Subject: Unmanned helicopter for our flood stations

Hello,

We equip regional flood-rescue stations. When roads are under water, our crews have to send food, medicine and ropes across to people who are cut off. We need an unmanned single-rotor helicopter for this, forty a year. Station mechanics will look after it with hand tools.

It must carry 30 kg for half an hour. Without a load it should search for two hours, with a camera that looks all round and straight down. It has to lower the load at least 7 m from the hover and let go of it with nobody touching it. Our slings end in an eye of 50 mm webbing.

With the main blades off, it travels in a van space 3.7 m long, 1.3 m wide and 1.3 m high. We start from barge decks, so the rotor circle may be 4 m across at most. Four people lift it out, so keep it under 80 kg empty. It must stand safely on a dyke that slopes 15 degrees.

Expect rain, spray and -10 to +40 °C. If drive power fails in the air, the pilot must still be able to steer it down. Someone standing outside the rotor circle must be able to shut the drive off.

Our field power packs give 12 V through SB50 plugs. Our ground stations use 900 MHz for data and 1.4 GHz for video.

The builder has a general workshop for machining, sheet metal, welding, woodwork, plastics forming and printing. Outside suppliers do castings, forgings, mouldings, extrusions, gears, springs, heat treatment, coatings and circuit boards.

Regards,
Head of Equipment

# The design

**Thirty kilograms under a rotor that fits the van**

I start with a take-off mass of 105 kg: 62 kg empty, 30 kg of load and 13 kg of fuel. That is 1,030 N of lift.

The barge deck allows a 4 m rotor. With 50 mm between the discs and a 580 mm tail rotor, a 4 m machine is 3.66 m long, which leaves 40 mm in the van. At 3.4 m it is 3.36 m long. The ideal hover power rises from 6.0 to 7.0 kW, and I accept that. At 60% efficiency the main rotor needs about 12 kW, and the whole machine about 13 kW.

Batteries lose at once. Half an hour at 13 kW is 6.5 kWh, or 33 kg of cells at 0.2 kWh/kg. Two hours of search would need over 90 kg. So I buy a 22 kW water-cooled petrol engine and hang a 9 litre polyethylene tank on each side of the mast, where burning fuel hardly moves the balance. The tanks are rotationally moulded, which gives a closed hollow body in one piece.

**Eight to one between two plates**

The rotor turns at 860 rpm, for a tip speed of 153 m/s, and the crank at 6,880 rpm. A single 8:1 bevel pair of module 3 with a 15-tooth pinion needs a crown wheel of 360 mm, and the frames stand 220 mm apart. I split the ratio: a toothed belt gives 2:1 and a 15/60 bevel pair 4:1. The crown is then 180 mm across.

The mast is rated at 200 N m, which is 18 kW. The tail adds about 2 kW, so the engine has 2 kW in hand for the losses in belt and gears. The input shaft carries about 56 N m, against 100 N m for the two sprag freewheels in the large pulley. If the engine stops, they let the rotor run on and keep driving the tail. The belt pulls 56 / 0.0713 = 785 N. A milled strut with a self-aligning bearing takes most of this off the rubber engine mounts, and shims set the tension.

Six M6 screws hold the crown to the mast. At 9 kN each and a friction of 0.12, they grip 6.5 kN at 23 mm radius, or 149 N m. That is short of 200, so three 6 mm spring pins back them up.

The frame is two 4 mm plates of 6061. A welded tube frame would need machining after welding to hold the shaft positions; laser-cut plates bring their holes with them. The gearbox case is milled from the block, since a casting would still need every bearing seat bored, and forty a year don't repay a pattern. The mast and the gear shafts are turned and ground from 42CrMo4. Gears, bearings, clutch and servos are bought.

**Blades that pull 13 kN**

Two blades on a teetering hub spare the mast the bending of uneven lift. Carbon blades would be lighter, but the builder has no laminating shop. I use spruce, routed in two halves and glued. Solid wood would balance near 40% of the chord, well behind the lift at 25%, and invite flutter. A brass leading edge and hollows behind the spar bring the balance to about 24%.

Each blade has about 0.8 kg of brass and as much wood, near 1 m radius: 1.6 x 1.0 x 90² = 13 kN. One fitted 12 mm bolt in double shear sees 57 MPa. Aluminium doublers, glued and held by six M6 fitted bolts, pass the pull to the wood. If the glue let go, the bolts would press the spruce at 13,000 / (6 x 6 x 16) = 23 MPa along the grain. Dry spruce bears about 30 MPa there; whether a damp, ageing blade holds too has to be shown by a pull test. In the grip, a roller thrust bearing carries the pull while the blade changes pitch. The M10 screw that holds the stack sees 13,000 / 58 = 224 MPa. Class 8.8 yields at 640, but the preload and the fatigue from start to start still have to be worked out.

The fork drives through an 8 mm fitted cross bolt. At 200 N m each shear plane takes 200 / 0.030 = 6.7 kN, or 133 MPa.

The swashplate slides 14 mm each way. On a 100 mm pitch arm that gives 8 degrees about a middle of 5, so -3 to +13. I estimate 300 N in each pitch link, still to be tested. If both links pull alike, three servos on 32 mm horns share this at 6.4 N m each, against 7 rated and 11 peak. Unequal pulls load one servo more: a link pulling alone would ask up to 8.9 N m, above the rating and below the peak. The pulls have to be measured before I settle on these servos.

**Holding the nose straight**

The tail rotor sits 2.04 m behind the mast, so 200 N m asks 98 N of thrust. An electric tail would draw 2,000 / 12 = 167 A, and the generator gives 25. A shaft it is: a 15 x 2 aluminium tube inside the boom, at 3,440 rpm. With one bearing halfway, its critical speed is about 2,700 rpm, below running speed. Three bearings cut the longest span to 480 mm and raise it to about 9,600 rpm. The tube's front end slides on a hexagon, so changes in the boom's length don't load the tail gears.

The shaft's three bearing holders are turned from PEEK. Acetal ones would stay tight only to about 70 °C, and the boom is black. In full sun that leaves hardly any margin, and the front holder sits right above the radiator, where white paint wouldn't help. PEEK swells less than half as much with heat, so from a workshop at 20 °C it stays tight to at least 20 + 2 x 50 = 120 °C.

At full pitch the tail blades' own inertia asks about 1 N m each. Through 26.5 mm balls, the 40/24 bellcrank and a 16 mm horn, that is about 2 N m at a servo rated for 2.5.

The boom is 50 x 1.5 aluminium tube. At the peak of 230 N m it is strong enough alone, at 55 MPa against 240 at yield and about 95 in fatigue, but its end would swing 18 mm sideways. Two struts, which meet the boom 1.4 m behind the mast, cut that. Taking all the moment, each carries 148 / (2 x 0.073) = 1.0 kN, and buckles at 2.4 kN.

**Letting the load go**

The winch drum is only four turns wide, so the rope can't heap up and no level wind is needed. Ten layers at a mean radius of 35 mm hold 40 x 2π x 0.035 = 8.8 m. On the full drum 30 kg asks 294 x 0.044 = 12.9 N m, against 15 rated, and the worm holds without power.

An open hook could drop the sling when the load touches down and the rope slackens. Two geared jaws close into a ring 88 mm wide inside, which takes the 50 mm webbing. The load tries to open them with 294 x 0.016 = 4.7 N m; the claw's worm servo holds 15. It has its own battery and radio receiver, so no wire runs down the rope.

**Skin, gear and wiring**

The pod is 2.3 m long. I split it into four vacuum-formed ABS shells, since forty sets a year suit a simple forming tool. Splitting along the centreline lets each shell leave its tool. Sintered nylon ribs and posts carry the shells. The skids and hoops are bent steel tube, welded in a jig. The 42CrMo4 hoops are preheated first.

The hoops stand 450 mm high. At 350 mm the stowed claw would hang 3 mm off level ground, and it can be drawn up only 15 mm more. On soft or bumpy ground the machine would rest on it. Now it hangs 103 mm clear. At rest each leg carries 1,050 / 4 = 263 N, 0.26 m out from its stay, which bends the 25 x 1.5 tube to 111 MPa. A hard landing is to be tested.

Six of the lines that pass the gearbox lie in a slotted comb, away from the shafts, and the tail's three leads run along the top of the boom. Fan, ignition, pump, camera, radio and autopilot draw 18 A of the generator's 25. The winch's 12 A, for the minute or so that it runs, and the control servos' peaks come partly from the battery. A radio stop receiver and a switch cut ignition, pump and winch, while the control servos stay live.

The data antenna is a 100 mm whip. At full teeter and full pitch a blade would pass one of 190 mm by little more than 10 mm, before it bends. A quarter wave at 900 MHz is 300 / 900 / 4 = 0.083 m, so the short whip is long enough, and it frees 90 mm.

Assembly runs from skid gear to gearbox and frames, engine and belt, trays, boom and tail, controls and head, then winch, camera, tanks, shells and blades. A main blade comes off with one bolt. The tail shaft is reamed together with its two sockets, so those three are replaced as a set.

**Against the brief**

- Van: met, at 3.36 m long, 1.09 m wide and about 1.2 m high in a space of 3.7 x 1.3 x 1.3 m.
- Rotor circle: met, at 3.4 m of the 4 m allowed.
- Empty mass under 80 kg: met, but my 62 kg budget is not. Metal and ABS bring the machine to about 71 kg, and the missing parts named below to 73.
- 30 kg for half an hour: to be tested. At 105 kg only 4 kg of fuel is left, about 40 minutes at 0.45 kg/kWh. Full tanks and full load don't go together.
- Two hours of search: to be tested; 13 kg should last about three.
- Lowering 7 m: met, with 8.8 m of rope, or 8.1 m if the first layer stays on the drum to spare the knot. Hands-free release: met by the radio claw, whose receiver is bought with the pilot's transmitter.
- Camera: met straight down, by a tilt of 90 degrees. All round it is met only in part, since the skid legs and the winch stand in the view. Is it enough to turn the helicopter on the spot to see past them, or must I add a second camera?
- 15 degree slope: met for tipping. With the centre of mass near the mast and 700 mm up, it tips at about 37 degrees sideways and 32 backward. Whether the steel skids slide on wet grass is to be tested. They need a friction of 0.27; if the grass gives less, they must get cleats.
- Steering down without power: provided for, to be flown.
- Shut-off from outside the circle: met by the radio stop receiver, which is bought with its hand transmitter.
- SB50 socket and both radio bands: met.
- Care with hand tools: not shown. The screws need only keys and spanners, but many bearings are pressed or bonded in, so I have to work out which units a station swaps whole.
- Rain: missed as it stands. Both circuit boards are bare under an open pod and need covers. Leads rise from their whole faces, and one bends within 3 mm of its board, so new lead routes, room for the plugs and seals have to be worked out first.
- -10 to +40 °C: to be tested, above all the cooling in a loaded hover.

Other weak spots are mine too. There is no rotor brake, so the blades coast on at waist height after shut-off. The input shaft needs a disc brake that the pilot can apply only on the ground; its torque has to be worked out. The short data antenna's range is to be tested. Blade flutter still needs a whirl test.

Neither the brake nor the board covers are in the model that follows yet. I allow 1.3 kg for them, which makes about 73 kg empty and 107 kg at take-off with the same load and 4 kg of fuel. The hover then needs 13 x (107 / 105)^1.5 = 13.4 kW, so the fuel still lasts about 40 minutes. I won't release it without the brake and the board covers.

design.py (build123d, millimetres) builds the pieces and their assembly, and ends with product, the parts list, where each made piece names the folder of its shop programs. Its other words: bodies: what moves as one, the first standing still; joins: how the copies of a body hold; joints: a tree, each at 0 in the pose drawn; stops: copies that meet at the end of a range; loops: pins that close a linkage; couples: gears, screws, belts and cables; cables: drawn only; order: each copy with the way it comes from, and how far; show: about six seconds of the product at work; yearly: how many are made in a year; spec: the ratings, loads, sizes and flows of such a product; drives: what moves each axis; tools: tool points with their payload; balances: it walks, flies, swims or balances; tolerances: datums, sizes and fits that matter, by piece. Part 1 of 5:

FILE: design.py
"""Unmanned single-rotor rescue helicopter. The nose points to -y, the left side to +x, and the mast stands on the z axis."""

import contextlib
import functools
import math

from build123d import *


# ---------------------------------------------------------------- main sizes
ROTOR_R, TAIL_R = 1700, 290
HUB_Z, SWASH_Z, BOOM_Z, TAIL_Y, TAIL_X = 1060, 880, 670, 2040, -125
AZIMUTH, TEETER, CONING, PITCH, TAIL_PITCH = 24, 1.5, 1.25, 5, 6
MAIN_TEETH, TAIL_TEETH, BELT_TEETH, BELT_PITCH = (60, 15), (20, 15), (56, 28), 8
GROOVE_DEPTH, GROOVE_R, GROOVE_FLANK, GROOVE_TIP = 3.61, 2.63, 7, 1  # H8M to ISO 13050
MAIN_RATIO, TAIL_RATIO = MAIN_TEETH[0] / MAIN_TEETH[1], TAIL_TEETH[0] / TAIL_TEETH[1]
MAST_D, MAST_FOOT, MAST_TOP, CROSS_BOLT_Z = 30, 694, 1026, 1003

# ---------------------------------------------------------------- skid gear
TRACK, SKID_D, LEG_D, BRACE_D, GEAR_WALL, LUG_T = 1048, 28, 25, 16, 1.5, 4
GROUND_Z = -100  # low enough for the stowed claw to hang 103 mm clear
SKID_Z = GROUND_Z + SKID_D / 2
FEET_Y, HOOP_Z, RAKE, SPLAY, KNEE_R = (-494, 368), 350, 30, 27, 100
SKID_BACK, SKID_FRONT, TIP_R, TIP_ANGLE, TIP_LENGTH = 438, -638, 70, 42, 42
HOOP_H = (HOOP_Z - SKID_Z) / math.cos(math.radians(RAKE))
HOOP_Y = [y + s * HOOP_H * math.sin(math.radians(RAKE)) for y, s in zip(FEET_Y, (1, -1))]
BRACE_H, STAY_H, STAY_X, HOOP_EAR = 351, 365, 145, 9.5
LUG_HOLES = [(-22, 38), (22, 38)]

FRAME_X, FRAME_T, BAR = 110, 4, 15
OUTER_X = FRAME_X + FRAME_T
DECK_Z, TRAY_Z, RAIL_Z, PLATE_T, HEAVY_T, HEAVY_R = 762, 397.5, 312, 3, 5, 7
DECK_BARS, TRAY_BARS, BAR_HOLE_X = (-245, -480), (175, 360), 60
BARS = [*[(y, DECK_Z - BAR / 2) for y in DECK_BARS], *[(y, TRAY_Z - BAR / 2) for y in TRAY_BARS], (-585, 390), (-300, 390)]
RAIL_TABS, RAIL_SCREW_Z, RAIL_HOLE_X, RAIL_ENDS = (-430, -150, 30), 324, 126, (-560, 60)
BELLY_Y, CAMERA_PLATE_Y = (-120, 0), (-460, -340)
SADDLE_Y, SADDLE_SCREWS = (260, 730), (-12, -30)
ENGINE_MOUNTS = [(-330, 440), (-520, 440)]
RADIATOR_SCREWS = [(462, 562), (700, 562)]
STRUT_FOOT, STRUT_Y, STRUT_D, STRUT_WALL, STRUT_TIP, STRUT_PIN = (402, 408), 1400, 20, 1.5, 18, 29
TANK, TANK_Z, TANK_R, TANK_WALL, STRAP_Y, STRAP_T, STRAP_R = (130, 380, 210), 560, 22, 3, (-120, 120), 2.5, 3
FILLER_X, FILLER_TILT, FILLER_LENGTH, TANK_PORT_Y = -4, 35, 112, 70
STRAP_HOLE = TANK[2] / 2 + 16
STRAP_SCREWS = [(y, TANK_Z + s * STRAP_HOLE) for y in STRAP_Y for s in (-1, 1)]
COMB_X, COMB_SCREWS, COMB = 98, [(0, 460), (0, 660)], {"winch": (490, 6), "fuel": (520, 7), "generator": (550, 7), "bus 1": (580, 6), "bus 2": (600, 6), "coax": (625, 3)}  # height and size of each lead
SOCKET, SOCKET_SCREWS = (-290, -242, 420), [(-266, 410.5), (-266, 429.5)]
MASTER_SWITCH, STOP_SWITCH, RECEIVER_SCREWS, CATCH_SCREWS = (450, 612), (488, 612), [(535, 564), (585, 564)], [(-294, 728), (-294, 746)]
RIB_SCREWS = [(220, z) for z in (440, 478, 642, 680)]
POSTS = {"chin": ((-575, 435), (-636, 430), (0, 18)), "shoulder": ((-262, 690), (-330, 712), (0, 18)), "tail": ((680, 658), (690, 728), (18, 0))}  # foot, head, screw offset
TIES = {"nose": (-965, 528), "tail": (1200, 672)}  # where the shell's two halves are screwed together

# ---------------------------------------------------------------- main gearbox and belt
CASE_R, CASE_TOP, CASE_END, COVER_T, TOWER_TOP = 97, 712, 122, 6, 790
CASE_SCREWS, CASE_DOWELS = [(y, 694) for y in (-62, -35, 35, 62)], [(y, 694) for y in (-48.5, 48.5)]
COVER_BOLT_R, COVER_BOLTS = 104, range(55, 360, 60)
CROWN_BACK, CROWN_BOLT_R, CROWN_PINS, MESH_SHIM = 32, 23, (30, 150, 270), 0.5  # the two shims are chosen to set the bevels' mesh
NIP = 0.1  # a bearing stands so far proud of its seat, and its keeper clamps it
PINION_TOE, PINION_BORE, FRONT_SEAT, REAR_SEAT = 69, 22, CASE_END + NIP - 15, CASE_END - 12
RETAINER_SCREWS = [(x, z) for x in (-22, 22) for z in (-24, 24)]
KEYS = {"Pinion key": (PINION_BORE, 76, 28), "Pulley key": (20, 133, 25)}  # shaft, start and length of low keys 6x4 to DIN 6885-3
CRANK_Z, BELT_Y, BELT_W = BOOM_Z - 168.2, -147, 30  # centres of a 680-8M belt
PULLEY_R = [round(z * BELT_PITCH / math.tau - 0.69, 2) for z in BELT_TEETH]
PLUGS, SPIGOT = {"Breather": (30, 60), "Rotor sensor": (150, 52)}, 8
STRUT_BEARING_Y, BELT_STRUT_SCREW, BELT_SHIM = -111, 32, 1
BELT_STRUT = BOOM_Z - 34 - BELT_SHIM - CRANK_Z

# ---------------------------------------------------------------- head and controls
GRIP_IN, BLADE_BOLT, ARM_R, ARM_FOOT, ARM_SCREWS, ARM_DOWELS = 40, 160, 100, 21, (62, 73), (54, 81)
GRIP_WEB, GRIP_FLAT, GRIP_GAP, THRUST_WASHER = 35, 26, 18, 3
SPINDLE_END = GRIP_IN + GRIP_WEB + THRUST_WASHER + 30
CHORD, BLADE_T, ROOT_T, PITCH_AXIS, BLADE_NECK, EDGE_DEPTH = 150, 18, 16, 42, 42, 6
BLADE_LENGTH, EDGE_START, TONGUE = ROTOR_R - BLADE_BOLT, BLADE_NECK + CHORD / 2, (12, 2)
EDGE_PINS = [(EDGE_START + 20 + 125 * k, EDGE_DEPTH + 7 - PITCH_AXIS) for k in range(12)]
CHANNELS, CHANNEL_SPAN = [(46, 70, 6), (74, 96, 4.5), (100, 120, 2)], (240, BLADE_LENGTH - 30)  # from and to behind the nose, depth in each half
DOUBLER_END, DOUBLER_BOLTS, ROOT_BUSH = 210, [(x, y) for x in (65, 105, 145) for y in (-11, 11)], 17
FORK_Z, CAP_T, CAP_SCREWS = (980, 1031, 1081.4), 6, [(x, y) for x in (-14, 14) for y in (-27, 27)]
TEETER_STOP, TEETER_PIN = 8, 20
BALL_W, SMALL_BALL_W, ROD_END = 14, 9, 19
UPPER_LUG, LOWER_LUG = (62, 8), (70, -14)  # ball centres: radius, height over the swashplate's centre
SERVO_ANGLES, HORN, SERVO_Z, SERVO_FACE = (90, 210, 330), 32, 780, 100
SERVO_SCREWS = [(t, z) for t in (-54, 22) for z in (-9, 9)]
SERVO_FEET = [(74, -38), (74, 6)]
SCISSOR_ARM, SCISSOR_LINK, SCISSOR_SPAN = 45, 52, (28, 58)
DRIVER_R, STAY_R, STAY_SCREWS = 35, 42, (58, 72)
DRIVER_Z = SWASH_Z + UPPER_LUG[1] + SCISSOR_SPAN[1]
SWASH_FOOT, SWASH_TOP, KEEPER_T = -19, 13, 2
KEEPER_R, KEEPER_ANGLES = {"inner": 24.5, "outer": 39, "ball": 27}, range(0, 360, 60)

# ---------------------------------------------------------------- boom and tail
BOOM_D, BOOM_WALL, BOOM_ENDS, CLAMP_W, CLAMP_SCREW, CLAMP_LUG = 50, 1.5, (185, 1975), 14, 32, 38
TUBE_ENDS, TUBE_SOCKET, HANGERS, LOOM_TIES = (152, 1922), 15.15, (590, 1040, 1490), (500, 950, 1300, 1520, 1720)
COUPLING, COUPLING_PINS, TUBE_PINS, HEX, HEX_PLAY, HEX_ENDS = (128, 182), (161, 173), (1902, 1914), 12, 0.06, (124, 148)
NECK_FRONT, NECK_D, BOOM_SCREWS, NECK_SCREW, NECK_ANGLES, TAIL_CASE = 1930, 46.8, (1942, 1966), 2003, (90, 210, 330), (-31, 40, -44, 26, 26)
PINION_BOLT, PINION_FLAT = 26.5, 9.5  # the tail pinion's cross bolt from the cone's apex, and the seat of its head
LID_SCREWS = [(x, y) for x in (-26.5, 35.5) for y in (-24, 20)]
TAIL_CHORD, TAIL_T, TAIL_ROOT_T, TAIL_AXIS, TAIL_BOLT = 60, 7, 6, 16, 60
TAIL_ROOT_W, TAIL_DOUBLER_T, TAIL_DOUBLER_END, TAIL_RIVETS, TAIL_BUSH = 10, 1.5, 74, [(x, 0) for x in (24, 44, 64)], 8
TAIL_BALL, TAIL_LINK, YOKE_SCREW, YOKE_FLANK = (20, 26.5), 52, (0.8, 0.6, 0), 12.4
SLIDER_Z = TAIL_LINK + TAIL_BALL[1] * math.sin(math.radians(TAIL_PITCH))
RING_Z, DRIVE_PIN, RING_GROOVE = SLIDER_Z + 22.5, SLIDER_Z - 15, (25.2, 2.5, 3.8)
CRANK_ARMS, TAIL_HORN, CRANK_LEVEL = (40, 24), 16, 33.5
CRANK_AT = (TAIL_X + RING_Z, TAIL_Y - CRANK_ARMS[0])
TAIL_SERVO = (CRANK_AT[0] + CRANK_ARMS[1] - TAIL_HORN, CRANK_AT[1] - TAIL_LINK)
TAIL_SERVO_SCREWS = [(x, y) for x in (-5, 5) for y in (-34, 14)]
TAIL_CLAMPS, PLATFORM_Z, GPS_POST, GPS_SQUARE = (1845, 1898), BOOM_Z + 31, 65, 26

# ---------------------------------------------------------------- engine bay and payload
CYLINDER_Y, PIPE_D, PIPE_R, PIPE_RISE = -430, 45, 70, 48
PIPE_RUNS, PORT_X, PORT_SCREWS, GASKET_T = (68, 90, 235, 70), -88, [(-28, -28), (28, 28)], 1
OUTLET_D, OUTLET_AT, OUTLET_ANGLE, OUTLET_SEAT = 30, 60, 65, 36  # in the silencer's side
EXHAUST_STAYS = {"Silencer stay": (46, 94, 25, 4), "Outlet stay": (OUTLET_D / 2, 74, 22, 1)}  # saddle, reach to the screws, half width, thickness
CAMERA, CAMERA_PAN, CAMERA_ROLL, CAMERA_SCREW = (0, -400, 182), 22, 35, 35
WINCH_Z, DRUM_R, ROPE_D, WINCH_FACE, WINCH_SCREWS, WINCH_FEET = 254, 25, 2, -30, [(x, z) for x in (-22, 22) for z in (-22, 22)], [(x, -58) for x in (-22, 22)]
DRUM_W, DRUM_FLANGE, DRUM_PIN, ROPE_R = 4 * ROPE_D, 5, 15.5, 35  # the rope fills the drum in ten layers of four turns; ROPE_R is their mean
JAW_TEETH, JAW_MODULE, CLAW_R, CLAW_BOX, CLAW_SCREWS, CLAW_EYE, CLAW_TOP = 16, 2, 57, 18, [(-14, 29), (14, 29)], 44, 54
JAW_PIVOT = JAW_TEETH * JAW_MODULE / 2
CLAW_AT, GUIDE_Z, GUIDE_SCREWS = (-ROPE_R, 0, 124), (198, 208), [(-74, 0), (-88, 0)]
LIMIT_X, ANTENNA, CHIN_ANTENNA, CHIN_BAR = -ROPE_R - 19, (-92, -528), (-44, -705), BARS[-2]
# Boxes: place on the deck or tray, size, spacing of their screws
DECK_UNITS = {"Autopilot": ((-52, -292), (90, 62, 36), (70, 44)), "Data radio": ((58, -292), (78, 52, 26), (60, 36)), "Ignition unit": ((-60, -420), (60, 70, 26), (42, 52)), "Header tank": ((8, -358), (54, 54, 72), (26, 26))}
TRAY_UNITS = {"Fuel pump": ((78, 310), (40, 80, 40), (24, 60))}
BATTERY_Y, BATTERY, BATTERY_STRAPS = 220, (151, 65, 94), (-48, 48)
POWER_BOARD, CAN_BOARD, BOARD_T, BOARD_POST = ((-28, 305), (130, 80)), ((55, -425), (90, 70)), 1.6, 8
PASSAGES, PASSAGE = [(-62, -354), (72, -354)], (58, 22)
POWER_PLUGS = {"battery": (-36, -22), "stop": (53, -18), **{name: (17 * (k - 3), 28) for k, name in enumerate(("bus 2", "bus 1", "fan", "generator", "engine", "pump", "winch"))}}
FLIGHT_BUS, PAYLOAD_BUS = ("autopilot", "radio", "swash servo 2", "swash servo 1", "tail servo", "swash servo 3", "engine", "satellite antenna"), ("payload port", "winch", "camera")
CAN_PLUGS = {"bus 1": (22, -25), "bus 2": (0, -25), **{name: (13 * (k % 6 - 2.5), 22 - 20 * (k // 6)) for k, name in enumerate((*FLIGHT_BUS, None, *PAYLOAD_BUS)) if name}}

# ---------------------------------------------------------------- shell
SKIN, SEAM_Y = 2, 220
# The pod's control net, nose to tail: y, keel, six (x, z) up the flank, crown.
POD = [
    (-1030, 530, 4, 531, 8, 533, 10, 537, 8, 541, 6, 543, 3, 544, 545),
    (-1030, 502, 30, 504, 58, 510, 70, 538, 60, 568, 44, 576, 18, 578, 580),
    (-980, 468, 50, 471, 102, 477, 122, 534, 108, 582, 78, 590, 32, 593, 595),
    (-900, 408, 82, 413, 162, 416, 186, 524, 154, 590, 114, 596, 48, 599, 602),
    (-780, 352, 112, 359, 220, 362, 250, 526, 208, 632, 148, 658, 64, 664, 668),
    (-640, 344, 130, 352, 260, 362, 300, 526, 248, 682, 162, 738, 69, 748, 753),
    (-500, 344, 138, 352, 282, 370, 318, 555, 266, 722, 162, 802, 69, 820, 825),
    (-360, 344, 139, 352, 288, 374, 322, 572, 276, 758, 168, 842, 72, 857, 862),
    (-240, 344, 141, 352, 289, 374, 320, 590, 280, 780, 168, 856, 72, 869, 874),
    (-100, 344, 145, 352, 289, 374, 316, 598, 280, 786, 166, 864, 72, 878, 883),
    (60, 340, 148, 348, 286, 370, 311, 596, 278, 784, 166, 868, 72, 884, 889),
    (220, 344, 152, 352, 288, 372, 308, 591, 268, 768, 164, 862, 72, 884, 889),
    (400, 366, 138, 374, 252, 386, 256, 583, 224, 730, 138, 816, 60, 862, 867),
    (600, 390, 120, 397, 206, 404, 196, 580, 168, 712, 104, 778, 49, 838, 842),
    (850, 440, 88, 445, 148, 454, 136, 590, 116, 694, 73, 744, 34, 780, 784),
    (1100, 528, 52, 531, 82, 544, 80, 622, 66, 688, 43, 718, 21, 734, 736),
    (1270, 618, 20, 619, 36, 630, 44, 660, 40, 690, 26, 706, 11, 712, 713),
]
COWL_TOP, COWL_HOLE = 947, 113
# Openings as corners with radii: seen from the side (y, z), from above and from below (x, y).
NOSE_SIDE = [
    [(-505, 700, 16), (-610, 740, 120), (-850, 605, 400), (-935, 532, 16), (-775, 522, 110), (-700, 590, 200)],
    [(-95, 712, 14), (-240, 712, 200), (-430, 618, 600), (-575, 515, 10), (-370, 510, 110), (-215, 665, 300)],
    [(-375, 496, 8), (-510, 488, 400), (-650, 510, 18), (-565, 425, 90), (-460, 425, 70)],
    [(-690, 440, 10), (-750, 498, 50), (-935, 492, 16), (-845, 412, 30)],
    [(-152, 491, 40), (-152, 571, 40), (-232, 571, 40), (-232, 491, 40)],
    [(165, 465, 8), (35, 438, 400), (-195, 428, 6), (-20, 400, 400), (130, 404, 40)],
    [(100, 814, 24), (-50, 814, 24), (-50, 738, 24), (100, 744, 24)],
]
NOSE_TOP = [
    [(-30, -255), (135, -240, 35), (145, -400, 150), (85, -485, 60), (-30, -485)],
    [(-30, -512), (140, -512, 22), (122, -800, 900), (112, -925, 35), (-30, -925)],
    [(238, -135, 25), (168, -205, 60), (180, -400, 600), (182, -555, 8), (255, -470, 30), (250, -260, 500)],
    [(-30, -COWL_HOLE), (COWL_HOLE, -COWL_HOLE, COWL_HOLE), (COWL_HOLE, COWL_HOLE, COWL_HOLE), (-30, COWL_HOLE)],
]
REAR_SIDE = [[(1085, 655, 14), (800, 684, 800), (500, 708, 40), (385, 655, 200), (262, 515, 60), (290, 450, 25), (480, 462, 500), (800, 525, 900), (1020, 600, 300)]]
LOUVRES = [(420, 108, 158), (520, 76, 128), (620, 46, 102), (712, 24, 82), (800, 22, 70), (885, 20, 58), (965, 18, 48)]  # y, from x, to x
REAR_BELLY = [(200, 300), (1290, 300), (1290, 632), (1205, 604, 900), (1130, 569, 900), (1000, 513, 1500), (850, 470, 1500), (700, 438, 2000), (560, 416, 2000), (400, 396, 2000), (200, 378.4)]
REAR_TOP = [[(-30, 300), (62, 300, 30), (42, 570, 30), (-30, 570)], *[[(a, y - 19, 14), (b, y - 13, 14), (b, y + 19, 14), (a, y + 13, 14)] for y, a, b in LOUVRES]]
NOSE_BELLY = [(-30, -625), (175, -625, 70), (218, -330, 300), (218, 240), (-30, 240)]
BLISTER = [(160, 548, 16), (20, 566, 200), (-45, 548, 22), (-10, 500, 40), (145, 494, 24)]
HATCH = [(170, 836, 14), (-84, 838, 8), (-105, 760, 40), (-50, 720, 30), (135, 734, 16)]
HATCH_SCREWS, HINGE_SCREWS, HINGE_ENDS = [(122, 766), (-72, 752)], [(-22, 829), (52, 829)], [(-70, 838), (100, 838)]
HINGE_LENGTH, KNUCKLES, HINGE_RIVETS, BULGE_TILT, BULGE_TOP = 162, 9, [(13, y) for y in (-65, 0, 65)], 25, 4.5
SEAM_SCREWS, SEAM_PITCH = (446, 638, 830, 871), 12

# ---------------------------------------------------------------- materials and finishes
ALU, STRONG_ALU, SHEET_ALU = "aluminium 6061-T6", "aluminium 7075-T6", "aluminium 5052-H32"
STEEL, WELDING_STEEL, STAINLESS = "alloy steel 42CrMo4", "structural steel S355", "stainless steel 304"
BLACK, GREEN, PALE, BRIGHT, ANODISED, NYLON = "#1c1c1e paint", "#27433a paint", "#d2d2d4 paint", "aluminium", "#1c1c1e anodised aluminium", "black plastic"
COARSE = {3: 0.5, 4: 0.7, 5: 0.8, 6: 1, 8: 1.25, 10: 1.5, 12: 1.75}
CLEAR = {3: 3.4, 4: 4.5, 5: 5.5, 6: 6.6, 8: 9, 10: 11, 12: 12.5}
TIGHT, BOND = 0.01, 0.03  # interference of a bearing seat, and play of a seat that is bonded
X, Y, Z, O = Vector(1, 0, 0), Vector(0, 1, 0), Vector(0, 0, 1), Vector(0, 0, 0)
CUT, KEEP = Mode.SUBTRACT, Mode.INTERSECT


# ================================================================ features
PIECES, MAKERS, FEATURES, _building = {}, {}, {}, []


def register(name, entry):
    """Lists a piece, and keeps the turned profile and the holes that it is built from."""
    def wrap(function):
        @functools.cache
        def build():
            _building.append([])
            shape = function()
            FEATURES[function.__name__] = features = _building.pop()
            if "bought" in entry and (threads := [f["thread"] for f in features if "thread" in f]):
                entry["threads"] = threads
            return shape
        if "bought" not in entry:
            entry["folder"] = function.__name__[5:]
        build.__name__, build.entry = function.__name__, entry
        PIECES[name], MAKERS[name] = entry, build
        return build
    return wrap


def made(name, material, finish, **more):
    return register(name, {"material": material, "finish": finish, **more})


def bought(name, sold_as, grams, finish="steel", **more):
    return register(name, {"bought": sold_as, "grams": grams, "finish": finish, **more})


def note(**feature):
    if _building:
        _building[-1].append(feature)


def polar(r, angle, z=0):
    return Vector(r * math.cos(math.radians(angle)), r * math.sin(math.radians(angle)), z)


def at(origin, z=Z, x=None):
    return Location(Plane(origin, x_dir=x, z_dir=z))


def point(place, *xyz):
    return (place * Pos(*xyz)).position


def way(place, v):
    return point(place, v) - place.position


def outline(corners):
    """A face inside corners (u, v) or (u, v, radius); a radius shrinks to what its two sides have room for."""
    spots, count = [Vector(c[0], c[1]) for c in corners], len(corners)
    sides = [spots[(i + 1) % count] - spots[i] for i in range(count)]
    half = [math.radians(sides[i - 1].get_angle(sides[i])) / 2 for i in range(count)]
    want = [(c[2] if len(c) > 2 else 0) * math.tan(h) for c, h in zip(corners, half)]
    room = [min(1, sides[i].length / max(want[i] + want[(i + 1) % count], 1e-9)) for i in range(count)]
    reach = [want[i] * min(room[i - 1], room[i]) for i in range(count)]
    edges = []
    for i in range(count):
        before, after = sides[i - 1].normalized(), sides[i].normalized()
        start, end = spots[i] + after * reach[i], spots[i] + sides[i] - after * reach[(i + 1) % count]
        if reach[i] > 1e-6:
            edges.append(Edge.make_tangent_arc(spots[i] - before * reach[i], before, start))
        if (end - start).length > 1e-6:
            edges.append(Edge.make_line(start, end))
    return Face(Wire(edges))


def rect(u0, u1, v0, v1, r=0):
    return [(u0, v0, r), (u1, v0, r), (u1, v1, r), (u0, v1, r)]


def disc(r, u=0, v=0):
    return Face(Wire.make_circle(r, Plane((u, v, 0))))


def both(half):
    """The corners of a symmetric outline from those of its right half."""
    return [*half, *[(-c[0], *c[1:]) for c in half[::-1]]]


def blend(faces, radius):
    """Faces merged into one, with the corners where they meet rounded."""
    whole = faces[0].fuse(*faces[1:]).faces()[0]
    sharp = [v for v in whole.vertices() if len(ways := [e.tangent_at(Vector(v)) for e in whole.edges() if any(w.is_same(v) for w in e.vertices())]) == 2 and abs(ways[0].dot(ways[1])) < 0.999]
    return whole.fillet_2d(radius, sharp)


def prism(axis, start, end, shape):
    """A sketch drawn out along X (it lies in y, z), Y (x, z) or Z (x, y)."""
    plane, along = {"X": (Plane.YZ, X), "Y": (Plane.XZ, Y), "Z": (Plane.XY, Z)}[axis]
    face = shape if isinstance(shape, Face) else outline(shape)
    return Solid.extrude(face.moved(Pos(along * start) * Location(plane)), along * (end - start))


def pad(axis, start, end, shape, mode=Mode.ADD):
    add(prism(axis, start, end, shape), mode=mode)


def rod(start, end, d):
    start, end = Vector(start), Vector(end)
    return Solid.make_cylinder(d / 2, (end - start).length, Plane(start, z_dir=end - start))


def turned(profile, axis="Z", edge=0.5):
    """A solid from corners (r, h) that run anticlockwise; its square outer corners get a lead-in chamfer."""
    spots, chamfered = [Vector(*c) for c in profile], []
    for i, p in enumerate(spots):
        a, b = p - spots[i - 1], spots[(i + 1) % len(spots)] - p
        size = min(edge, 0.3 * a.length, 0.3 * b.length)
        square = p.X > 0 and size > 0.1 and a.normalized().cross(b.normalized()).Z > 0.99
        chamfered += [p - a.normalized() * size, p + b.normalized() * size] if square else [p]
    plane = {"X": Plane.YZ, "Y": Plane.ZX, "Z": Plane.XY}[axis]
    face = Face(Wire.make_polygon([plane.from_local_coords((p.X, 0, p.Y)) for p in chamfered]))
    return Solid.revolve(face, 360, Axis(O, plane.z_dir)), [(round(p.X, 3), round(p.Y, 3)) for p in chamfered]


def turn(profile, axis="Z", edge=0.5):
    solid, corners = turned(profile, axis, edge)
    note(kind="turn", axis=axis, profile=corners, solid=solid)
    add(solid)


def steps(outer, inner=()):
    """A turned profile from runs (diameter, from, to), outside and inside, in rising order."""
    inner = inner or [(0, outer[0][1], outer[-1][2])]
    return [(d / 2, h) for d, *span in outer for h in span] + [(d / 2, h) for d, *span in inner for h in span][::-1]


def recess(axis, floor, mouth, shape, place=Location()):
    """A milled slot or pocket."""
    note(kind="recess", solid=(solid := prism(axis, floor, mouth, shape).moved(place)))
    add(solid, mode=CUT)


def lead_in(spot, into, d, size):
    add(Solid.make_cone(d / 2 + size, d / 2, size, Plane(spot, z_dir=into)), mode=CUT)


def drill(spots, into, d, depth, kind="drill", lead=0):
    """Holes that start at the spots and run along into; kind "fit" is reamed or bored, "seat" takes a clinch nut, "notch" copes a tube's end."""
    for p in map(Vector, spots):
        note(kind=kind, at=p, into=into, d=d, depth=depth, lead=lead)
    add([rod(p, Vector(p) + into * depth, d) for p in spots], mode=CUT)
    for p in spots if lead else ():
        lead_in(p, into, d, lead)


def ream(spots, into, d, depth, lead=0):
    drill(spots, into, d, depth, "fit", lead)


def tap(spots, into, d, depth, blind=False):
    """Tapped holes; under a blind one the core hole runs on for two pitches."""
    for p in map(Vector, spots):
        note(kind="tap", at=p, into=into, d=d, depth=depth, blind=blind, thread={"male": False, "d": d, "pitch": COARSE[d], "from": p, "to": p + into * depth})
    add([rod(p, Vector(p) + into * depth, d) for p in spots], mode=CUT)
    if blind:
        add([rod(p, Vector(p) + into * (depth + 2 * COARSE[d]), round(d - COARSE[d], 1)) for p in spots], mode=CUT)


def stud(start, end, d):
    note(kind="stud", thread={"male": True, "d": d, "pitch": COARSE[d], "from": Vector(start), "to": Vector(end)})
    add(rod(start, end, d))


def on(spots, z):
    return [(x, y, z) for x, y in spots]


def grid(centre, spacing):
    return [(centre[0] + i * spacing[0] / 2, centre[1] + j * spacing[1] / 2) for i in (-1, 1) for j in (-1, 1)]


def board_holes(size, centre=(0, 0)):
    return grid(centre, (size[0] - 10, size[1] - 10))


def ring(bore, outside, width, edge=0.3):
    return turned(steps([(outside, 0, width)], [(bore, 0, width)]), edge=edge)[0]


def tube_path(start, heading, moves):
    """The centre line of a bent tube from feeds and bends (angle, radius, toward)."""
    p, heading, edges = Vector(start), Vector(heading), []
    for move in moves:
        if isinstance(move, tuple):
            angle, radius, toward = math.radians(move[0]), move[1], (move[2] - heading * move[2].dot(heading)).normalized()
            end = p + heading * radius * math.sin(angle) + toward * radius * (1 - math.cos(angle))
            edges.append(Edge.make_tangent_arc(p, heading, end))
            heading = heading * math.cos(angle) + toward * math.sin(angle)
        else:
            edges.append(Edge.make_line(p, end := p + heading * move))
        p = end
    return Wire(edges), p, heading


def bend(d, wall, start, heading, moves):
    note(kind="bend", d=d, wall=wall, start=Vector(start), heading=heading, moves=moves)
    plane = Plane(start, z_dir=heading)
    sweep(Face(Wire.make_circle(d / 2, plane), [Wire.make_circle(d / 2 - wall, plane)]), tube_path(start, heading, moves)[0])


def stock(axis, start, end, **section):
    """A sawn length of tube, round or flat bar."""
    note(kind="saw", axis=axis, start=start, end=end, section=section)
    pad(axis, start, end, disc(section["d"] / 2) if "d" in section else rect(-section["w"] / 2, section["w"] / 2, -section["h"] / 2, section["h"] / 2))
    if "wall" in section:
        pad(axis, start, end, disc(section["d"] / 2 - section["wall"]), CUT)


def angle_bracket(foot, width, leg):
    """Sheet bent once: the foot lies on z = 0 toward -x, the leg's back on x = 0. leg: corners (y, z) from the right of the bend to its left."""
    t, r = HEAVY_T, HEAVY_R
    pad("Y", *width, [(-foot, 0), (0, 0, r + t), (0, r + t + 1), (-t, r + t + 1), (-t, t, r), (-foot, t)])
    pad("X", -t, 0, [(width[0], r + t + 1), (width[1], r + t + 1), *leg])


def flank(teeth, module, r, shift=0, play=0.12):
    """Half the angle that an involute tooth of 20 degrees fills at radius r."""
    alpha, involute = math.radians(20), lambda a: math.tan(a) - a
    base = module * teeth / 2 * math.cos(alpha)
    return (math.pi / 2 + 2 * shift * math.tan(alpha) - play / module) / teeth + involute(alpha) - involute(math.acos(min(base / r, 1)))


def bevel(teeth, mate, module, width, back, shift=0, phase=0):
    """A straight bevel gear about z with its apex at the origin."""
    cone, distance = math.atan2(teeth, mate), module * math.hypot(teeth, mate) / 2
    virtual, toe = teeth / math.cos(cone), 1 - width / distance
    heel = lambda h, f=1: (f * (distance * math.sin(cone) + h * math.cos(cone)), f * (distance * math.cos(cone) - h * math.sin(cone)))
    tip, root, pitch_r = module * (1 + shift), -module * (1.25 - shift), module * virtual / 2
    add(turned([(0, heel(root - 1, toe)[1]), heel(root - 1, toe), heel(tip, toe), heel(tip), heel(root - 1), (heel(root - 1)[0], back), (0, back)], edge=0)[0])
    side = []
    for k in range(5):
        r = pitch_r + root + (tip + 0.1 - root) * k / 4
        a = math.pi / virtual - flank(virtual, module, r, shift)
        side.append((*heel(r * math.cos(a) - pitch_r), r * math.sin(a)))
    side.append((*heel(tip + 1), side[-1][2]))
    gap = [Vector(x, y, z) for x, z, y in side] + [Vector(x, -y, z) for x, z, y in side[::-1]]
    cutter = Solid.make_loft([Wire.make_polygon([p * f for p in gap]) for f in (toe - 0.05, 1.05)], ruled=True)
    add([cutter.rotate(Axis.Z, 360 * (k + phase) / teeth) for k in range(teeth)], mode=CUT)
    return heel(root - 1, toe)[1]


def pulley_outline(teeth, r):
    """The rim of an 8M pulley: grooves with a round bottom, flanks that open outward, and rounded tips."""
    floor = GROOVE_R * math.tan(math.radians(45 - GROOVE_FLANK / 2))
    foot, side = Vector(floor, r - GROOVE_DEPTH), polar(1, 90 - GROOVE_FLANK)
    mouth = foot + side * (math.sqrt(foot.dot(side) ** 2 + r * r - foot.dot(foot)) - foot.dot(side))
    groove = both([(mouth.X, mouth.Y, GROOVE_TIP), (foot.X, foot.Y, GROOVE_R)])
    return outline([(*tuple(Vector(u, v).rotate(Axis.Z, 360 * k / teeth))[:2], radius) for k in range(teeth) for u, v, radius in groove])


def aerofoil(chord, thick, axis, side=1):
    """One side of a symmetric section in three arcs, from the nose over the crest at 30 % to a 1 mm trailing edge."""
    nose, crest = 0.22 * thick, Vector(0.3 * chord - axis, side * thick / 2)
    centre = X * (nose - axis)
    radius = ((crest.X - centre.X) ** 2 + thick ** 2 / 4 - nose ** 2) / (thick - 2 * nose)
    joint = centre + (centre - crest + Y * side * radius).normalized() * nose
    front = Edge.make_tangent_arc(X * -axis, Y * side, joint)
    return Wire([front, Edge.make_tangent_arc(joint, front % 1, crest), Edge.make_tangent_arc(crest, X, (chord - axis, side * 0.5))])


def blade_section(chord, thick, axis):
    upper, lower = (aerofoil(chord, thick, axis, s) for s in (1, -1))
    return Face(Wire([*lower.edges(), Edge.make_line(lower @ 1, upper @ 1), *upper.edges()]))


def blade(length, chord, thick, root_t, axis, root_w, heel, neck, flats, bolt, edge=-2):
    """A blade along x from its bush, leading edge toward -y, with two flats at the root; edge: what a metal leading edge takes of the chord."""
    plan = [(-heel, -root_w, 0.6 * root_w), (neck, -root_w, neck), (neck + 0.5 * chord, edge - axis), (length, edge - axis), (length, chord - axis + 2), (neck + 0.75 * chord, chord - axis + 2), (neck, root_w, 0.6 * neck), (-heel, root_w, 0.6 * root_w)]
    note(kind="blade", upper=aerofoil(chord, thick, axis), plan=outline(plan), span=(-heel, length), thick=thick, root_t=root_t, flats=flats)
    pad("X", -heel - 1, length + 1, blade_section(chord, thick, axis))
    pad("Z", -thick, thick, plan, KEEP)
    for s in (1, -1):
        pad("Z", s * root_t / 2, s * thick, rect(-heel - 2, flats, -chord, chord), CUT)
    drill([(0, 0, thick / 2)], -Z, bolt, thick)


# ================================================================ the pod's skin
def spline(points, t):
    """The point at t on an even cubic B-spline."""
    n = len(points) - 3
    k = min(max(int(t * n), 0), n - 1)
    knot = lambda i: min(max(i - 3, 0), n)
    d = list(points[k:k + 4])
    for r in (1, 2, 3):
        for j in range(3, r - 1, -1):
            a = (t * n - knot(j + k)) / (knot(j + k + 4 - r) - knot(j + k))
            d[j] = [p + (q - p) * a for p, q in zip(d[j - 1], d[j])]
    return d[3]


def skin_at(u, v):
    y, keel, *side, crown = spline(POD, u)
    x, z = spline([(-6, keel), *zip(side[::2], side[1::2]), (-6, crown)], v)
    return Vector(x, y, z)


def skin_normal(u, v):
    return (skin_at(u + 1e-4, v) - skin_at(u - 1e-4, v)).cross(skin_at(u, v + 1e-4) - skin_at(u, v - 1e-4)).normalized()


def on_skin(y, z, side=1):
    """The point of the flank at y and z, and its outward normal."""
    def solve(value, target):
        low, high = 0, 1
        for _ in range(30):
            low, high = ((low + high) / 2, high) if value((low + high) / 2) < target else (low, (low + high) / 2)
        return low
    u = solve(lambda u: skin_at(u, 0.5).Y, y)
    v = solve(lambda v: skin_at(u, v).Z, z)
    return [Vector(side * w.X, w.Y, w.Z) for w in (skin_at(u, v), skin_normal(u, v))]


@functools.cache
def pod(depth):
    """The left half of the pod, that far under its skin."""
    wires = []
    for i in range(43):
        points = [skin_at(i / 42, j / 20) - skin_normal(i / 42, j / 20) * depth for j in range(21)]
        if i == 0:
            points = [Vector(p.X, POD[0][0] + depth, p.Z) for p in points]
        if i == 42:
            runs = [skin_at(1, j / 20) - skin_at(0.999, j / 20) for j in range(21)]
            points = [p + run * (POD[-1][0] + depth - p.Y) / run.Y for p, run in zip(points, runs)]
        wires.append(Wire([Edge.make_spline(points, parameters=list(range(21))), Edge.make_line(points[-1], points[0])]))
    return Solid.make_loft(wires)


@functools.cache
def hull(depth):
    """Pod, mast cowl and side blister as one body."""
    with BuildPart(mode=Mode.PRIVATE) as cowl:
        with BuildSketch(Plane((0, -25, 780))):
            Ellipse(205 - 1.07 * depth, 295 - 1.22 * depth)
        with BuildSketch(Plane((0, -20, COWL_TOP - depth)) * Rot(0, 2, 0)):
            Ellipse(142 - 0.7 * depth, 182 - 0.53 * depth)
        loft()
        fillet(cowl.edges().sort_by(Axis.Z)[-1], 10 - depth)
    half = Solid.make_box(400, 2600, 1000, Plane((0.1, -1200, 0)))
    whole = (pod(depth) & half) + (cowl.part & half)
    foot = [e for e in whole.edges() if (b := e.bounding_box()).min.Z > 790 and b.max.Z < 900 and b.size.X > 50 and b.size.Y > 20]
    whole = whole.fillet(30 + depth, foot)
    plate = outline(BLISTER)
    blister = prism("X", 280, 313 - depth, Face(plate.outer_wire().offset_2d(-depth)) if depth else plate)
    whole += blister.fillet(8 - depth, blister.faces().sort_by(Axis.X)[-1].edges())
    flank = whole.faces().sort_by(SortBy.AREA)[-1]
    return whole.fillet(4 + depth, flank.inner_wires()[0].edges())


def skin_holes(spots, d, depth, start=0):
    for y, z in spots:
        p, normal = on_skin(y, z)
        drill([p - normal * start], -normal, d, depth)


@functools.cache
def skin():
    return hull(0) - hull(SKIN)


def shell(front, back, side, top, belly, screws):
    add(skin())
    pad("Y", front, back, rect(-50, 400, 200, 1000), KEEP)
    openings = [("X", 60, 400, w) for w in side] + [("Z", 565, 1000, w) for w in top] + [belly]
    note(kind="shell", span=(front, back), openings=openings)
    for opening in openings:
        pad(*opening, CUT)
    skin_holes(screws, CLEAR[4], SKIN + 2, -1)


def mirrored(make):
    """The right-hand twin of a left-hand piece."""
    shape = mirror(make(), Plane.YZ)
    note(kind="mirror", of=make.__name__)
    return shape


# ================================================================ shell pieces
@made("Nose shell left", "ABS", GREEN)
def make_nose_shell_left():
    with BuildPart() as p:
        shell(-1100, SEAM_Y - 0.4, NOSE_SIDE, NOSE_TOP, ("Z", 300, 450, NOSE_BELLY), [*[(SEAM_Y - SEAM_PITCH, z) for z in SEAM_SCREWS], POSTS["chin"][1], POSTS["shoulder"][1], TIES["nose"]])
        skin_holes(HATCH_SCREWS + HINGE_SCREWS, 6, SKIN + 2, -1)
    return p.part


@made("Nose shell right", "ABS", GREEN)
def make_nose_shell_right():
    return mirrored(make_nose_shell_left)


@made("Rear shell left", "ABS", GREEN)
def make_rear_shell_left():
    with BuildPart() as p:
        shell(SEAM_Y + 0.4, POD[-1][0] - 8, REAR_SIDE, REAR_TOP, ("X", -10, 400, REAR_BELLY), [*[(SEAM_Y + SEAM_PITCH, z) for z in SEAM_SCREWS], POSTS["tail"][1], TIES["tail"]])
    return p.part


@made("Rear shell right", "ABS", GREEN)
def make_rear_shell_right():
    return mirrored(make_rear_shell_left)


def hinge_place(side=1):
    """The middle of a hatch's hinge: y runs along it, and x down the flat top of the bulge."""
    front, back = (spot + normal * 5.5 for spot, normal in (on_skin(*end, side) for end in HINGE_ENDS))
    along = (back - front).normalized() * side
    slope = along.cross(Z.rotate(Axis.Y, side * BULGE_TILT)).normalized()
    return at((front + back) / 2, slope.cross(along), slope)


def bulge(inset):
    """Stands out of the hatch below the hinge; its hollow is open toward the knuckles."""
    half, start = HINGE_LENGTH / 2 + 4 - inset, -15 if inset else 4
    body = prism("Z", -50, BULGE_TOP - inset, [(start, -half), (74 - inset, -half, 52 - inset), (74 - inset, half, 52 - inset), (start, half)])
    return body.fillet(3.5 - inset, [e for e in body.edges().group_by(Axis.Z)[-1] if e.center().X > start + 1]).moved(hinge_place())


@made("Hatch left", "PA12", GREEN)  # over the left tank's filler
def make_hatch_left():
    outer, inner = bulge(0), bulge(SKIN)
    with BuildPart() as p:
        add(pod(-SKIN))
        pad("X", 120, 400, HATCH, KEEP)
        add(outer)
        add(pod(0), mode=CUT)
        add(inner, mode=CUT)
        skin_holes(HATCH_SCREWS, CLEAR[4], SKIN + 2, -SKIN - 1)
        drill([point(hinge_place(), *spot, BULGE_TOP) for spot in HINGE_RIVETS], way(hinge_place(), -Z), 3.2, SKIN)
    return p.part


@made("Hatch right", "PA12", GREEN)
def make_hatch_right():
    return mirrored(make_hatch_left)


def knuckles(first, low, high):
    """Every other knuckle of a hinge, each on a web between two heights."""
    pitch = HINGE_LENGTH / KNUCKLES
    for k in range(first, KNUCKLES, 2):
        a, b = k * pitch - HINGE_LENGTH / 2 + 0.2, (k + 1) * pitch - HINGE_LENGTH / 2 - 0.2
        pad("Y", a, b, disc(3.5))
        pad("Y", a, b, rect(0, 7, low, high))
    drill([Y * HINGE_LENGTH / 2], -Y, 3.4 if first else 3.2, HINGE_LENGTH)


@made("Hinge leaf", "PA12", NYLON)
def make_hinge_leaf():
    top = BULGE_TOP - SKIN
    with BuildPart() as p:
        pad("Z", top - 2, top, rect(4, 20, -HINGE_LENGTH / 2, HINGE_LENGTH / 2, 2))
        knuckles(1, top - 2, top)
        drill(on(HINGE_RIVETS, top), -Z, 3.2, 2)
    return p.part


@made("Hinge foot left", "PA12", NYLON)
def make_hinge_foot_left():
    with BuildPart() as row:
        knuckles(0, -9, 0)
    with BuildPart() as p:
        add(prism("Z", -20, 0, rect(4.5, 23, 1 - HINGE_LENGTH / 2, HINGE_LENGTH / 2 - 1, 2)).moved(hinge_place()))
        add(pod(-SKIN), mode=KEEP)
        add(row.part.moved(hinge_place()))
        add(pod(0), mode=CUT)
        skin_holes(HINGE_SCREWS, CLEAR[4], SKIN + 2, -SKIN - 1)
    return p.part


@made("Hinge foot right", "PA12", NYLON)
def make_hinge_foot_right():
    return mirrored(make_hinge_foot_left)


@made("Seam rib left", "PA12", NYLON)
def make_seam_rib_left():
    with BuildPart() as p:
        pad("Y", SEAM_Y - 20, SEAM_Y + 20, rect(70, 400, 425, 900))
        add(pod(12), mode=CUT)
        for (_, low), (_, high) in (RIB_SCREWS[:2], RIB_SCREWS[2:]):
            pad("X", OUTER_X, 400, rect(SEAM_Y - 8, SEAM_Y + 8, (low + high) / 2 - 6, (low + high) / 2 + 6, 2))
            pad("X", OUTER_X, OUTER_X + 6, rect(SEAM_Y - 10, SEAM_Y + 10, low - 8, high + 8, 5))
        add(pod(SKIN), mode=KEEP)
        drill([(OUTER_X + 6, y, z) for y, z in RIB_SCREWS], -X, CLEAR[4], 6)
        skin_holes([(SEAM_Y + s * SEAM_PITCH, z) for s in (-1, 1) for z in SEAM_SCREWS], 5, 14)
    return p.part


@made("Seam rib right", "PA12", NYLON)
def make_seam_rib_right():
    return mirrored(make_seam_rib_left)


def post_screws(name):
    (y, z), _, (dy, dz) = POSTS[name]
    return [(y + s * dy, z + s * dz) for s in (-1, 1)]


def shell_post(name):
    """A strut from the side frame to the shell, with a heat-set insert in its head."""
    (y, z), head, (dy, dz) = POSTS[name]
    spot, normal = on_skin(*head)
    knee = spot - normal * 20
    with BuildPart() as p:
        add([rod((OUTER_X + 1, y, z), knee, 16), rod(knee - normal * 9, spot, 19)])
        pad("X", OUTER_X, OUTER_X + 6, rect(y - dy - 9, y + dy + 9, z - dz - 9, z + dz + 9, 6))
        pad("X", OUTER_X - 30, OUTER_X, rect(y - 60, y + 60, z - 60, z + 60), CUT)
        add(pod(SKIN), mode=KEEP)
        drill([(OUTER_X + 6, *s) for s in post_screws(name)], -X, CLEAR[4], 6)
        skin_holes([head], 5, 16)
    return p.part


@made("Chin post left", "PA12", NYLON)
def make_chin_post_left():
    return shell_post("chin")


@made("Chin post right", "PA12", NYLON)
def make_chin_post_right():
    return mirrored(make_chin_post_left)


@made("Shoulder post left", "PA12", NYLON)
def make_shoulder_post_left():
    return shell_post("shoulder")


@made("Shoulder post right", "PA12", NYLON)
def make_shoulder_post_right():
    return mirrored(make_shoulder_post_left)


@made("Tail post left", "PA12", NYLON)
def make_tail_post_left():
    return shell_post("tail")


@made("Tail post right", "PA12", NYLON)
def make_tail_post_right():
    return mirrored(make_tail_post_left)


def shell_tie(name, body):
    """Joins the shell's halves, with a heat-set insert in each end."""
    spot, normal = on_skin(*TIES[name])
    with BuildPart() as p:
        add([body, rod(spot - normal * 26, spot, 18)])
        add(pod(SKIN), mode=KEEP)
        pad("X", -20, 0, rect(spot.Y - 80, spot.Y + 80, spot.Z - 80, spot.Z + 80), CUT)
        skin_holes([TIES[name]], 5, 14)
        mirror(about=Plane.YZ)
    return p.part


@made("Nose tie", "PA12", NYLON)
def make_nose_tie():
    spot, normal = on_skin(*TIES["nose"])
    knee = spot - normal * 19
    return shell_tie("nose", rod((-2, knee.Y, knee.Z), knee, 14))


@made("Tail tie", "PA12", NYLON)
def make_tail_tie():
    """Rides on the boom, and bridges the loom."""
    y, r = TIES["tail"][0], BOOM_D / 2
    arch = outline(both([(37, -12, 3), (37, 16, 10), (16, 39, 8)])).cut(disc(r), outline(rect(-r, r, -20, 0)), outline(rect(-9, 9, 0, r + 6, 2))).faces()[0]
    return shell_tie("tail", prism("Y", y - 12, y + 12, arch).moved(Pos(0, 0, BOOM_Z)))


# ================================================================ skid gear
# A hoop lies in its own x-y plane with its feet on y = 0, and leans toward +z.
HOOPS = [Pos(0, FEET_Y[0], SKID_Z) * Rot(0, 0, 180) * Rot(90 + RAKE, 0, 0), Pos(0, FEET_Y[1], SKID_Z) * Rot(90 + RAKE, 0, 0)]
LEG, SKID_WAY = polar(1, 90 + SPLAY), Vector(0, math.sin(math.radians(RAKE)), math.cos(math.radians(RAKE)))
SKID_MOVES = [SKID_BACK - SKID_FRONT, (TIP_ANGLE, TIP_R, Z), TIP_LENGTH]


def on_leg(height):
    return X * TRACK / 2 + LEG * height / LEG.Y


@made("Skid", WELDING_STEEL, BLACK)
def make_skid():
    with BuildPart() as p:
        bend(SKID_D, GEAR_WALL, (0, SKID_BACK, 0), -Y, SKID_MOVES)
    return p.part


@made("Hoop", STEEL, BLACK)
def make_hoop():
    tangent = KNEE_R * math.tan(math.radians(90 - SPLAY) / 2)
    leg, top = HOOP_H / LEG.Y - tangent - HOOP_EAR, 2 * (on_leg(HOOP_H).X - tangent)
    with BuildPart() as p:
        bend(LEG_D, GEAR_WALL, on_leg(0) + LEG * HOOP_EAR, LEG, [leg, (90 - SPLAY, KNEE_R, -X), top, (90 - SPLAY, KNEE_R, -Y), leg])
        drill([X * s * TRACK / 2 + SKID_WAY * 35 for s in (-1, 1)], -SKID_WAY, SKID_D, 60, "notch")
    return p.part


def coped_tube(length, across):
    """A brace along x between two tubes that cross its ends in the given directions."""
    with BuildPart() as p:
        stock("X", 0, length, type="tube", d=BRACE_D, wall=1)
        for x, into in zip((0, length), across):
            drill([X * x + into * 45], -into, LEG_D, 75, "notch")
    return p.part


STAY_ENDS = (on_leg(STAY_H), Vector(STAY_X, HOOP_H, 0))
STAY_WAY = (STAY_ENDS[1] - STAY_ENDS[0]).normalized()
BRACE_ENDS = (point(HOOPS[0], -on_leg(BRACE_H).X, BRACE_H, 0), point(HOOPS[1], on_leg(BRACE_H)))


@made("Hoop stay", WELDING_STEEL, BLACK)
def make_hoop_stay():
    slant = math.degrees(math.atan2(STAY_WAY.Y, -STAY_WAY.X))
    return coped_tube((STAY_ENDS[1] - STAY_ENDS[0]).length, (polar(1, slant + SPLAY - 90), polar(1, 180 + slant)))


@made("Leg brace", WELDING_STEEL, BLACK)
def make_leg_brace():
    lean = math.degrees(math.acos(abs(way(HOOPS[1], LEG).Y)))
    return coped_tube((BRACE_ENDS[1] - BRACE_ENDS[0]).length, (polar(1, lean), polar(1, 180 - lean)))


@made("Foot gusset", WELDING_STEEL, BLACK)
def make_foot_gusset():
    """Fills the open corner between a leg and its skid; x runs outward along the skid."""
    leg = polar(1, 180 - math.degrees(math.acos(abs(way(HOOPS[1], LEG).Y))))
    corner = Vector(leg.Y, -leg.X) * LEG_D / 2
    corner += leg * (SKID_D / 2 - corner.Y) / leg.Y
    with BuildPart() as p:
        pad("Z", -1, 1, [tuple(c)[:2] for c in (corner + X * 5, corner + X * 34, corner + X * 34 + Y * 3, corner + leg * 62 + Vector(leg.Y, -leg.X) * 3, corner + leg * 62, corner + leg * 5)])
    return p.part


@made("Gear lug", WELDING_STEEL, BLACK)
def make_gear_lug():
    with BuildPart() as p:
        pad("Z", 0, LUG_T, both([(18, 2), (33, 26, 8), (33, 49, 8)]))
        pad("Z", 0, LUG_T, disc(LEG_D / 2), CUT)
        drill(on(LUG_HOLES, LUG_T), -Z, CLEAR[6], LUG_T)
    return p.part


@made("Wheel ear", WELDING_STEEL, BLACK)
def make_wheel_ear():
    """Takes the axle of a ground-handling wheel."""
    with BuildPart() as p:
        pad("Z", 0, LUG_T, both([(17, 5), (17, 66, 16)]))
        pad("Z", 0, LUG_T, disc(SKID_D / 2), CUT)
        drill([(0, 48, LUG_T)], -Z, 10.5, LUG_T)
    return p.part


@made("Skid pad", WELDING_STEEL, BLACK)
def make_skid_pad():
    with BuildPart() as p:
        pad("Z", 0, 2, rect(-22, 22, -24, 24, 4))
    return p.part

# ================================================================ frame
@made("Side frame", ALU, ANODISED)
def make_side_frame():
    """Drawn in y and z of the aircraft."""
    tabs = [c for y in RAIL_TABS for c in ((y - 24, 372, 8), (y - 16, RAIL_Z + 3, 5), (y + 16, RAIL_Z + 3, 5), (y + 24, 372, 8))]
    edge = [(-602, 372, 10), *tabs, (385, 372, 20), (422, 396, 12), (428, 548, 14), (746, 548, 8), (746, 674, 8), (330, 674, 80), (240, 708, 60), (-190, 708, 30), (-228, DECK_Z + 2, 12),
            (-500, DECK_Z + 2, 8), (-500, 738, 8), (-296, 716, 24), (-284, 468, 24), (-602, 468, 14)]
    windows = [[(-260, 462), (-50, 462), (-254, 656)], [(-228, 668), (-16, 466), (-16, 668)], [(16, 466), (192, 668), (16, 668)], [(46, 462), (200, 462), (200, 638)],
               [(242, 410), (388, 424), (242, 598)], [(276, 606), (398, 460), (402, 650), (280, 650)], [(512, 580), (714, 580), (714, 640), (512, 648)],
               [(-500, 390), (-350, 390), (-350, 448), (-500, 448)], [(-198, 390), (72, 390), (72, 426), (-198, 426)], [(142, 408), (202, 408), (202, 444), (142, 444)]]
    through = {5: [*BARS, STRUT_FOOT, *[(y, RAIL_SCREW_Z) for y in RAIL_TABS], *[(y, BOOM_Z + dz) for y in SADDLE_Y for dz in SADDLE_SCREWS], *RADIATOR_SCREWS], 8: ENGINE_MOUNTS,
               6: [*CASE_SCREWS, *[(y + dy, HOOP_Z + dz) for y in HOOP_Y for dy, dz in LUG_HOLES], STOP_SWITCH], 4: RECEIVER_SCREWS + CATCH_SCREWS, 12: [MASTER_SWITCH]}
    tapped = {4: [*RIB_SCREWS, *COMB_SCREWS, *[s for name in POSTS for s in post_screws(name)]], 3: SOCKET_SCREWS}
    with BuildPart() as p:
        pad("Z", 0, FRAME_T, edge)
        for window in windows:
            pad("Z", 0, FRAME_T, [(*c, 12) for c in window], CUT)
        for d, spots in through.items():
            drill(on(spots, FRAME_T), -Z, CLEAR[d], FRAME_T)
        drill(on(STRAP_SCREWS, FRAME_T), -Z, 6.4, FRAME_T, "seat")
        ream(on(CASE_DOWELS, FRAME_T), -Z, 6.02, FRAME_T)
        for d, spots in tapped.items():
            tap(on(spots, FRAME_T), -Z, d, FRAME_T)
    return p.part


@made("Loom comb", "PA12", NYLON)
def make_loom_comb():
    """The leads that pass the gearbox are pressed into its slots."""
    (_, low), (_, high) = COMB_SCREWS
    with BuildPart() as p:
        pad("X", FRAME_X - 6, FRAME_X, rect(-6, 6, low - 7, high + 7, 4))
        pad("Y", -6, 6, rect(COMB_X - 6, FRAME_X - 1, low + 9, high - 9, 2))
        for z, d in COMB.values():
            pad("Y", -6, 6, disc(d / 2 + 0.2, COMB_X, z), CUT)
            pad("Y", -6, 6, rect(COMB_X - 7, COMB_X, z - 0.4 * d, z + 0.4 * d), CUT)
        drill([(FRAME_X - 6, y, z) for y, z in COMB_SCREWS], X, CLEAR[4], 6)
    return p.part


@made("Cross bar", ALU, BRIGHT)
def make_cross_bar():
    with BuildPart() as p:
        stock("X", -FRAME_X, FRAME_X, type="rect", w=BAR, h=BAR)
        for s in (-1, 1):
            tap([X * s * FRAME_X], -X * s, 5, 15, True)
            tap([(s * BAR_HOLE_X, 0, BAR / 2)], -Z, 4, BAR)
    return p.part


def belly_rail(side):
    with BuildPart() as p:
        section = [(0, 0), (20, 0), (20, 3), (3, 3), (3, 20), (0, 20)]
        note(kind="saw", axis="Y", start=RAIL_ENDS[0], end=RAIL_ENDS[1], section={"type": "polygon", "outline": [(z, side * x) for x, z in section]})
        pad("Y", *RAIL_ENDS, [(side * x, z) for x, z in section])
        drill([(side * 3, y, RAIL_SCREW_Z - RAIL_Z) for y in RAIL_TABS], -X * side, CLEAR[5], 3)
        drill([(side * (RAIL_HOLE_X - OUTER_X), y, 0) for y in (*BELLY_Y, *CAMERA_PLATE_Y)], Z, CLEAR[5], 3)
    return p.part


@made("Belly rail left", "aluminium 6063-T6", ANODISED)
def make_belly_rail_left():
    return belly_rail(1)


@made("Belly rail right", "aluminium 6063-T6", ANODISED)
def make_belly_rail_right():
    return belly_rail(-1)


@made("Belly plate", ALU, ANODISED)
def make_belly_plate():
    with BuildPart() as p:
        pad("Z", 0, HEAVY_T, rect(-150, 150, -185, 45, 14))
        for s in (-1, 1):
            pad("Z", 0, HEAVY_T, rect(s * 50, s * 105, -160, -25, 16), CUT)
        drill([(s * RAIL_HOLE_X, y, HEAVY_T) for s in (-1, 1) for y in BELLY_Y], -Z, CLEAR[5], HEAVY_T)
        pad("Z", 0, HEAVY_T, rect(-32, 32, -160, -86, 16), CUT)
        drill(on(WINCH_FEET + GUIDE_SCREWS, HEAVY_T), -Z, CLEAR[5], HEAVY_T)
    return p.part


@made("Camera plate", ALU, ANODISED)
def make_camera_plate():
    with BuildPart() as p:
        pad("Z", 0, PLATE_T, rect(-138, 138, CAMERA_PLATE_Y[0] - 14, CAMERA_PLATE_Y[1] + 14, 12))
        for s in (-1, 1):
            pad("Z", 0, PLATE_T, rect(s * 56, s * 108, CAMERA_PLATE_Y[0] + 8, CAMERA_PLATE_Y[1] - 8, 14), CUT)
        drill([(s * RAIL_HOLE_X, y, PLATE_T) for s in (-1, 1) for y in CAMERA_PLATE_Y], -Z, CLEAR[5], PLATE_T)
        drill(on(grid(CAMERA, (2 * CAMERA_SCREW,) * 2), PLATE_T), -Z, CLEAR[4], PLATE_T)
        drill([(0, CAMERA[1], PLATE_T)], -Z, 24, PLATE_T)
    return p.part


@made("Chin plate", ALU, ANODISED)
def make_chin_plate():
    """Carries the stop receiver's antenna, clear of the frame."""
    y = CHIN_BAR[0]
    with BuildPart() as p:
        pad("Z", 0, 2, rect(-72, 72, CHIN_ANTENNA[1] - 10, y + 8, 8))
        for s in (-1, 1):
            pad("Z", 0, 2, rect(s * 8, s * 54, CHIN_ANTENNA[1] + 50, y - 16, 10), CUT)
        drill([(s * BAR_HOLE_X, y, 2) for s in (-1, 1)], -Z, CLEAR[4], 2)
        drill(on([CHIN_ANTENNA], 2), -Z, CLEAR[6], 2)
    return p.part


def equipment_plate(corners, bars, units, board):
    pad("Z", 0, PLATE_T, corners)
    drill([(s * BAR_HOLE_X, y, PLATE_T) for s in (-1, 1) for y in bars], -Z, CLEAR[4], PLATE_T)
    drill(on([s for centre, _, spacing in units.values() for s in grid(centre, spacing)], PLATE_T), -Z, CLEAR[4], PLATE_T)
    (x, y), (w, l) = board
    pad("Z", 0, PLATE_T, rect(x - w / 2 + 12, x + w / 2 - 12, y - l / 2 + 10, y + l / 2 - 10, 10), CUT)
    tap(on(board_holes((w, l), (x, y)), PLATE_T), -Z, 3, PLATE_T)


def passage(grow, x=0, y=0):
    w, l = (v / 2 + grow for v in PASSAGE)
    return rect(x - w, x + w, y - l, y + l, 7 + grow)


@made("Avionics deck", ALU, ANODISED)
def make_avionics_deck():
    with BuildPart() as p:
        equipment_plate(rect(-106, 106, -542, -228, 10), DECK_BARS, DECK_UNITS, CAN_BOARD)
        for spot in PASSAGES:
            pad("Z", 0, PLATE_T, passage(0, *spot), CUT)
        pad("Z", 0, PLATE_T, rect(-70, 115, -550, -516, 6), CUT)
        drill(on([ANTENNA, STOP_SWITCH], PLATE_T), -Z, CLEAR[6], PLATE_T)
    return p.part


@made("Battery tray", ALU, ANODISED)
def make_battery_tray():
    with BuildPart() as p:
        equipment_plate(rect(-106, 106, 162, 374, 10), TRAY_BARS, TRAY_UNITS, POWER_BOARD)
        for x, y in grid((0, BATTERY_Y), (2 * BATTERY_STRAPS[1], BATTERY[1] + 4)):
            pad("Z", 0, PLATE_T, rect(x - 12, x + 12, y - 2, y + 2, 1.5), CUT)
    return p.part


def bare_board(size):
    with BuildPart() as p:
        pad("Z", 0, BOARD_T, rect(-size[0] / 2, size[0] / 2, -size[1] / 2, size[1] / 2))
        drill(on(board_holes(size), BOARD_T), -Z, 3.2, BOARD_T)
    return p.part


@made("Power board", "FR4", "green plastic")
def make_power_board():
    return bare_board(POWER_BOARD[1])


@made("CAN board", "FR4", "green plastic")
def make_can_board():
    return bare_board(CAN_BOARD[1])


FILLER = Pos(FILLER_X, 0, TANK[2] / 2) * Rot(0, FILLER_TILT, 0) * Pos(0, 0, FILLER_LENGTH)  # the neck's mouth faces the hatch
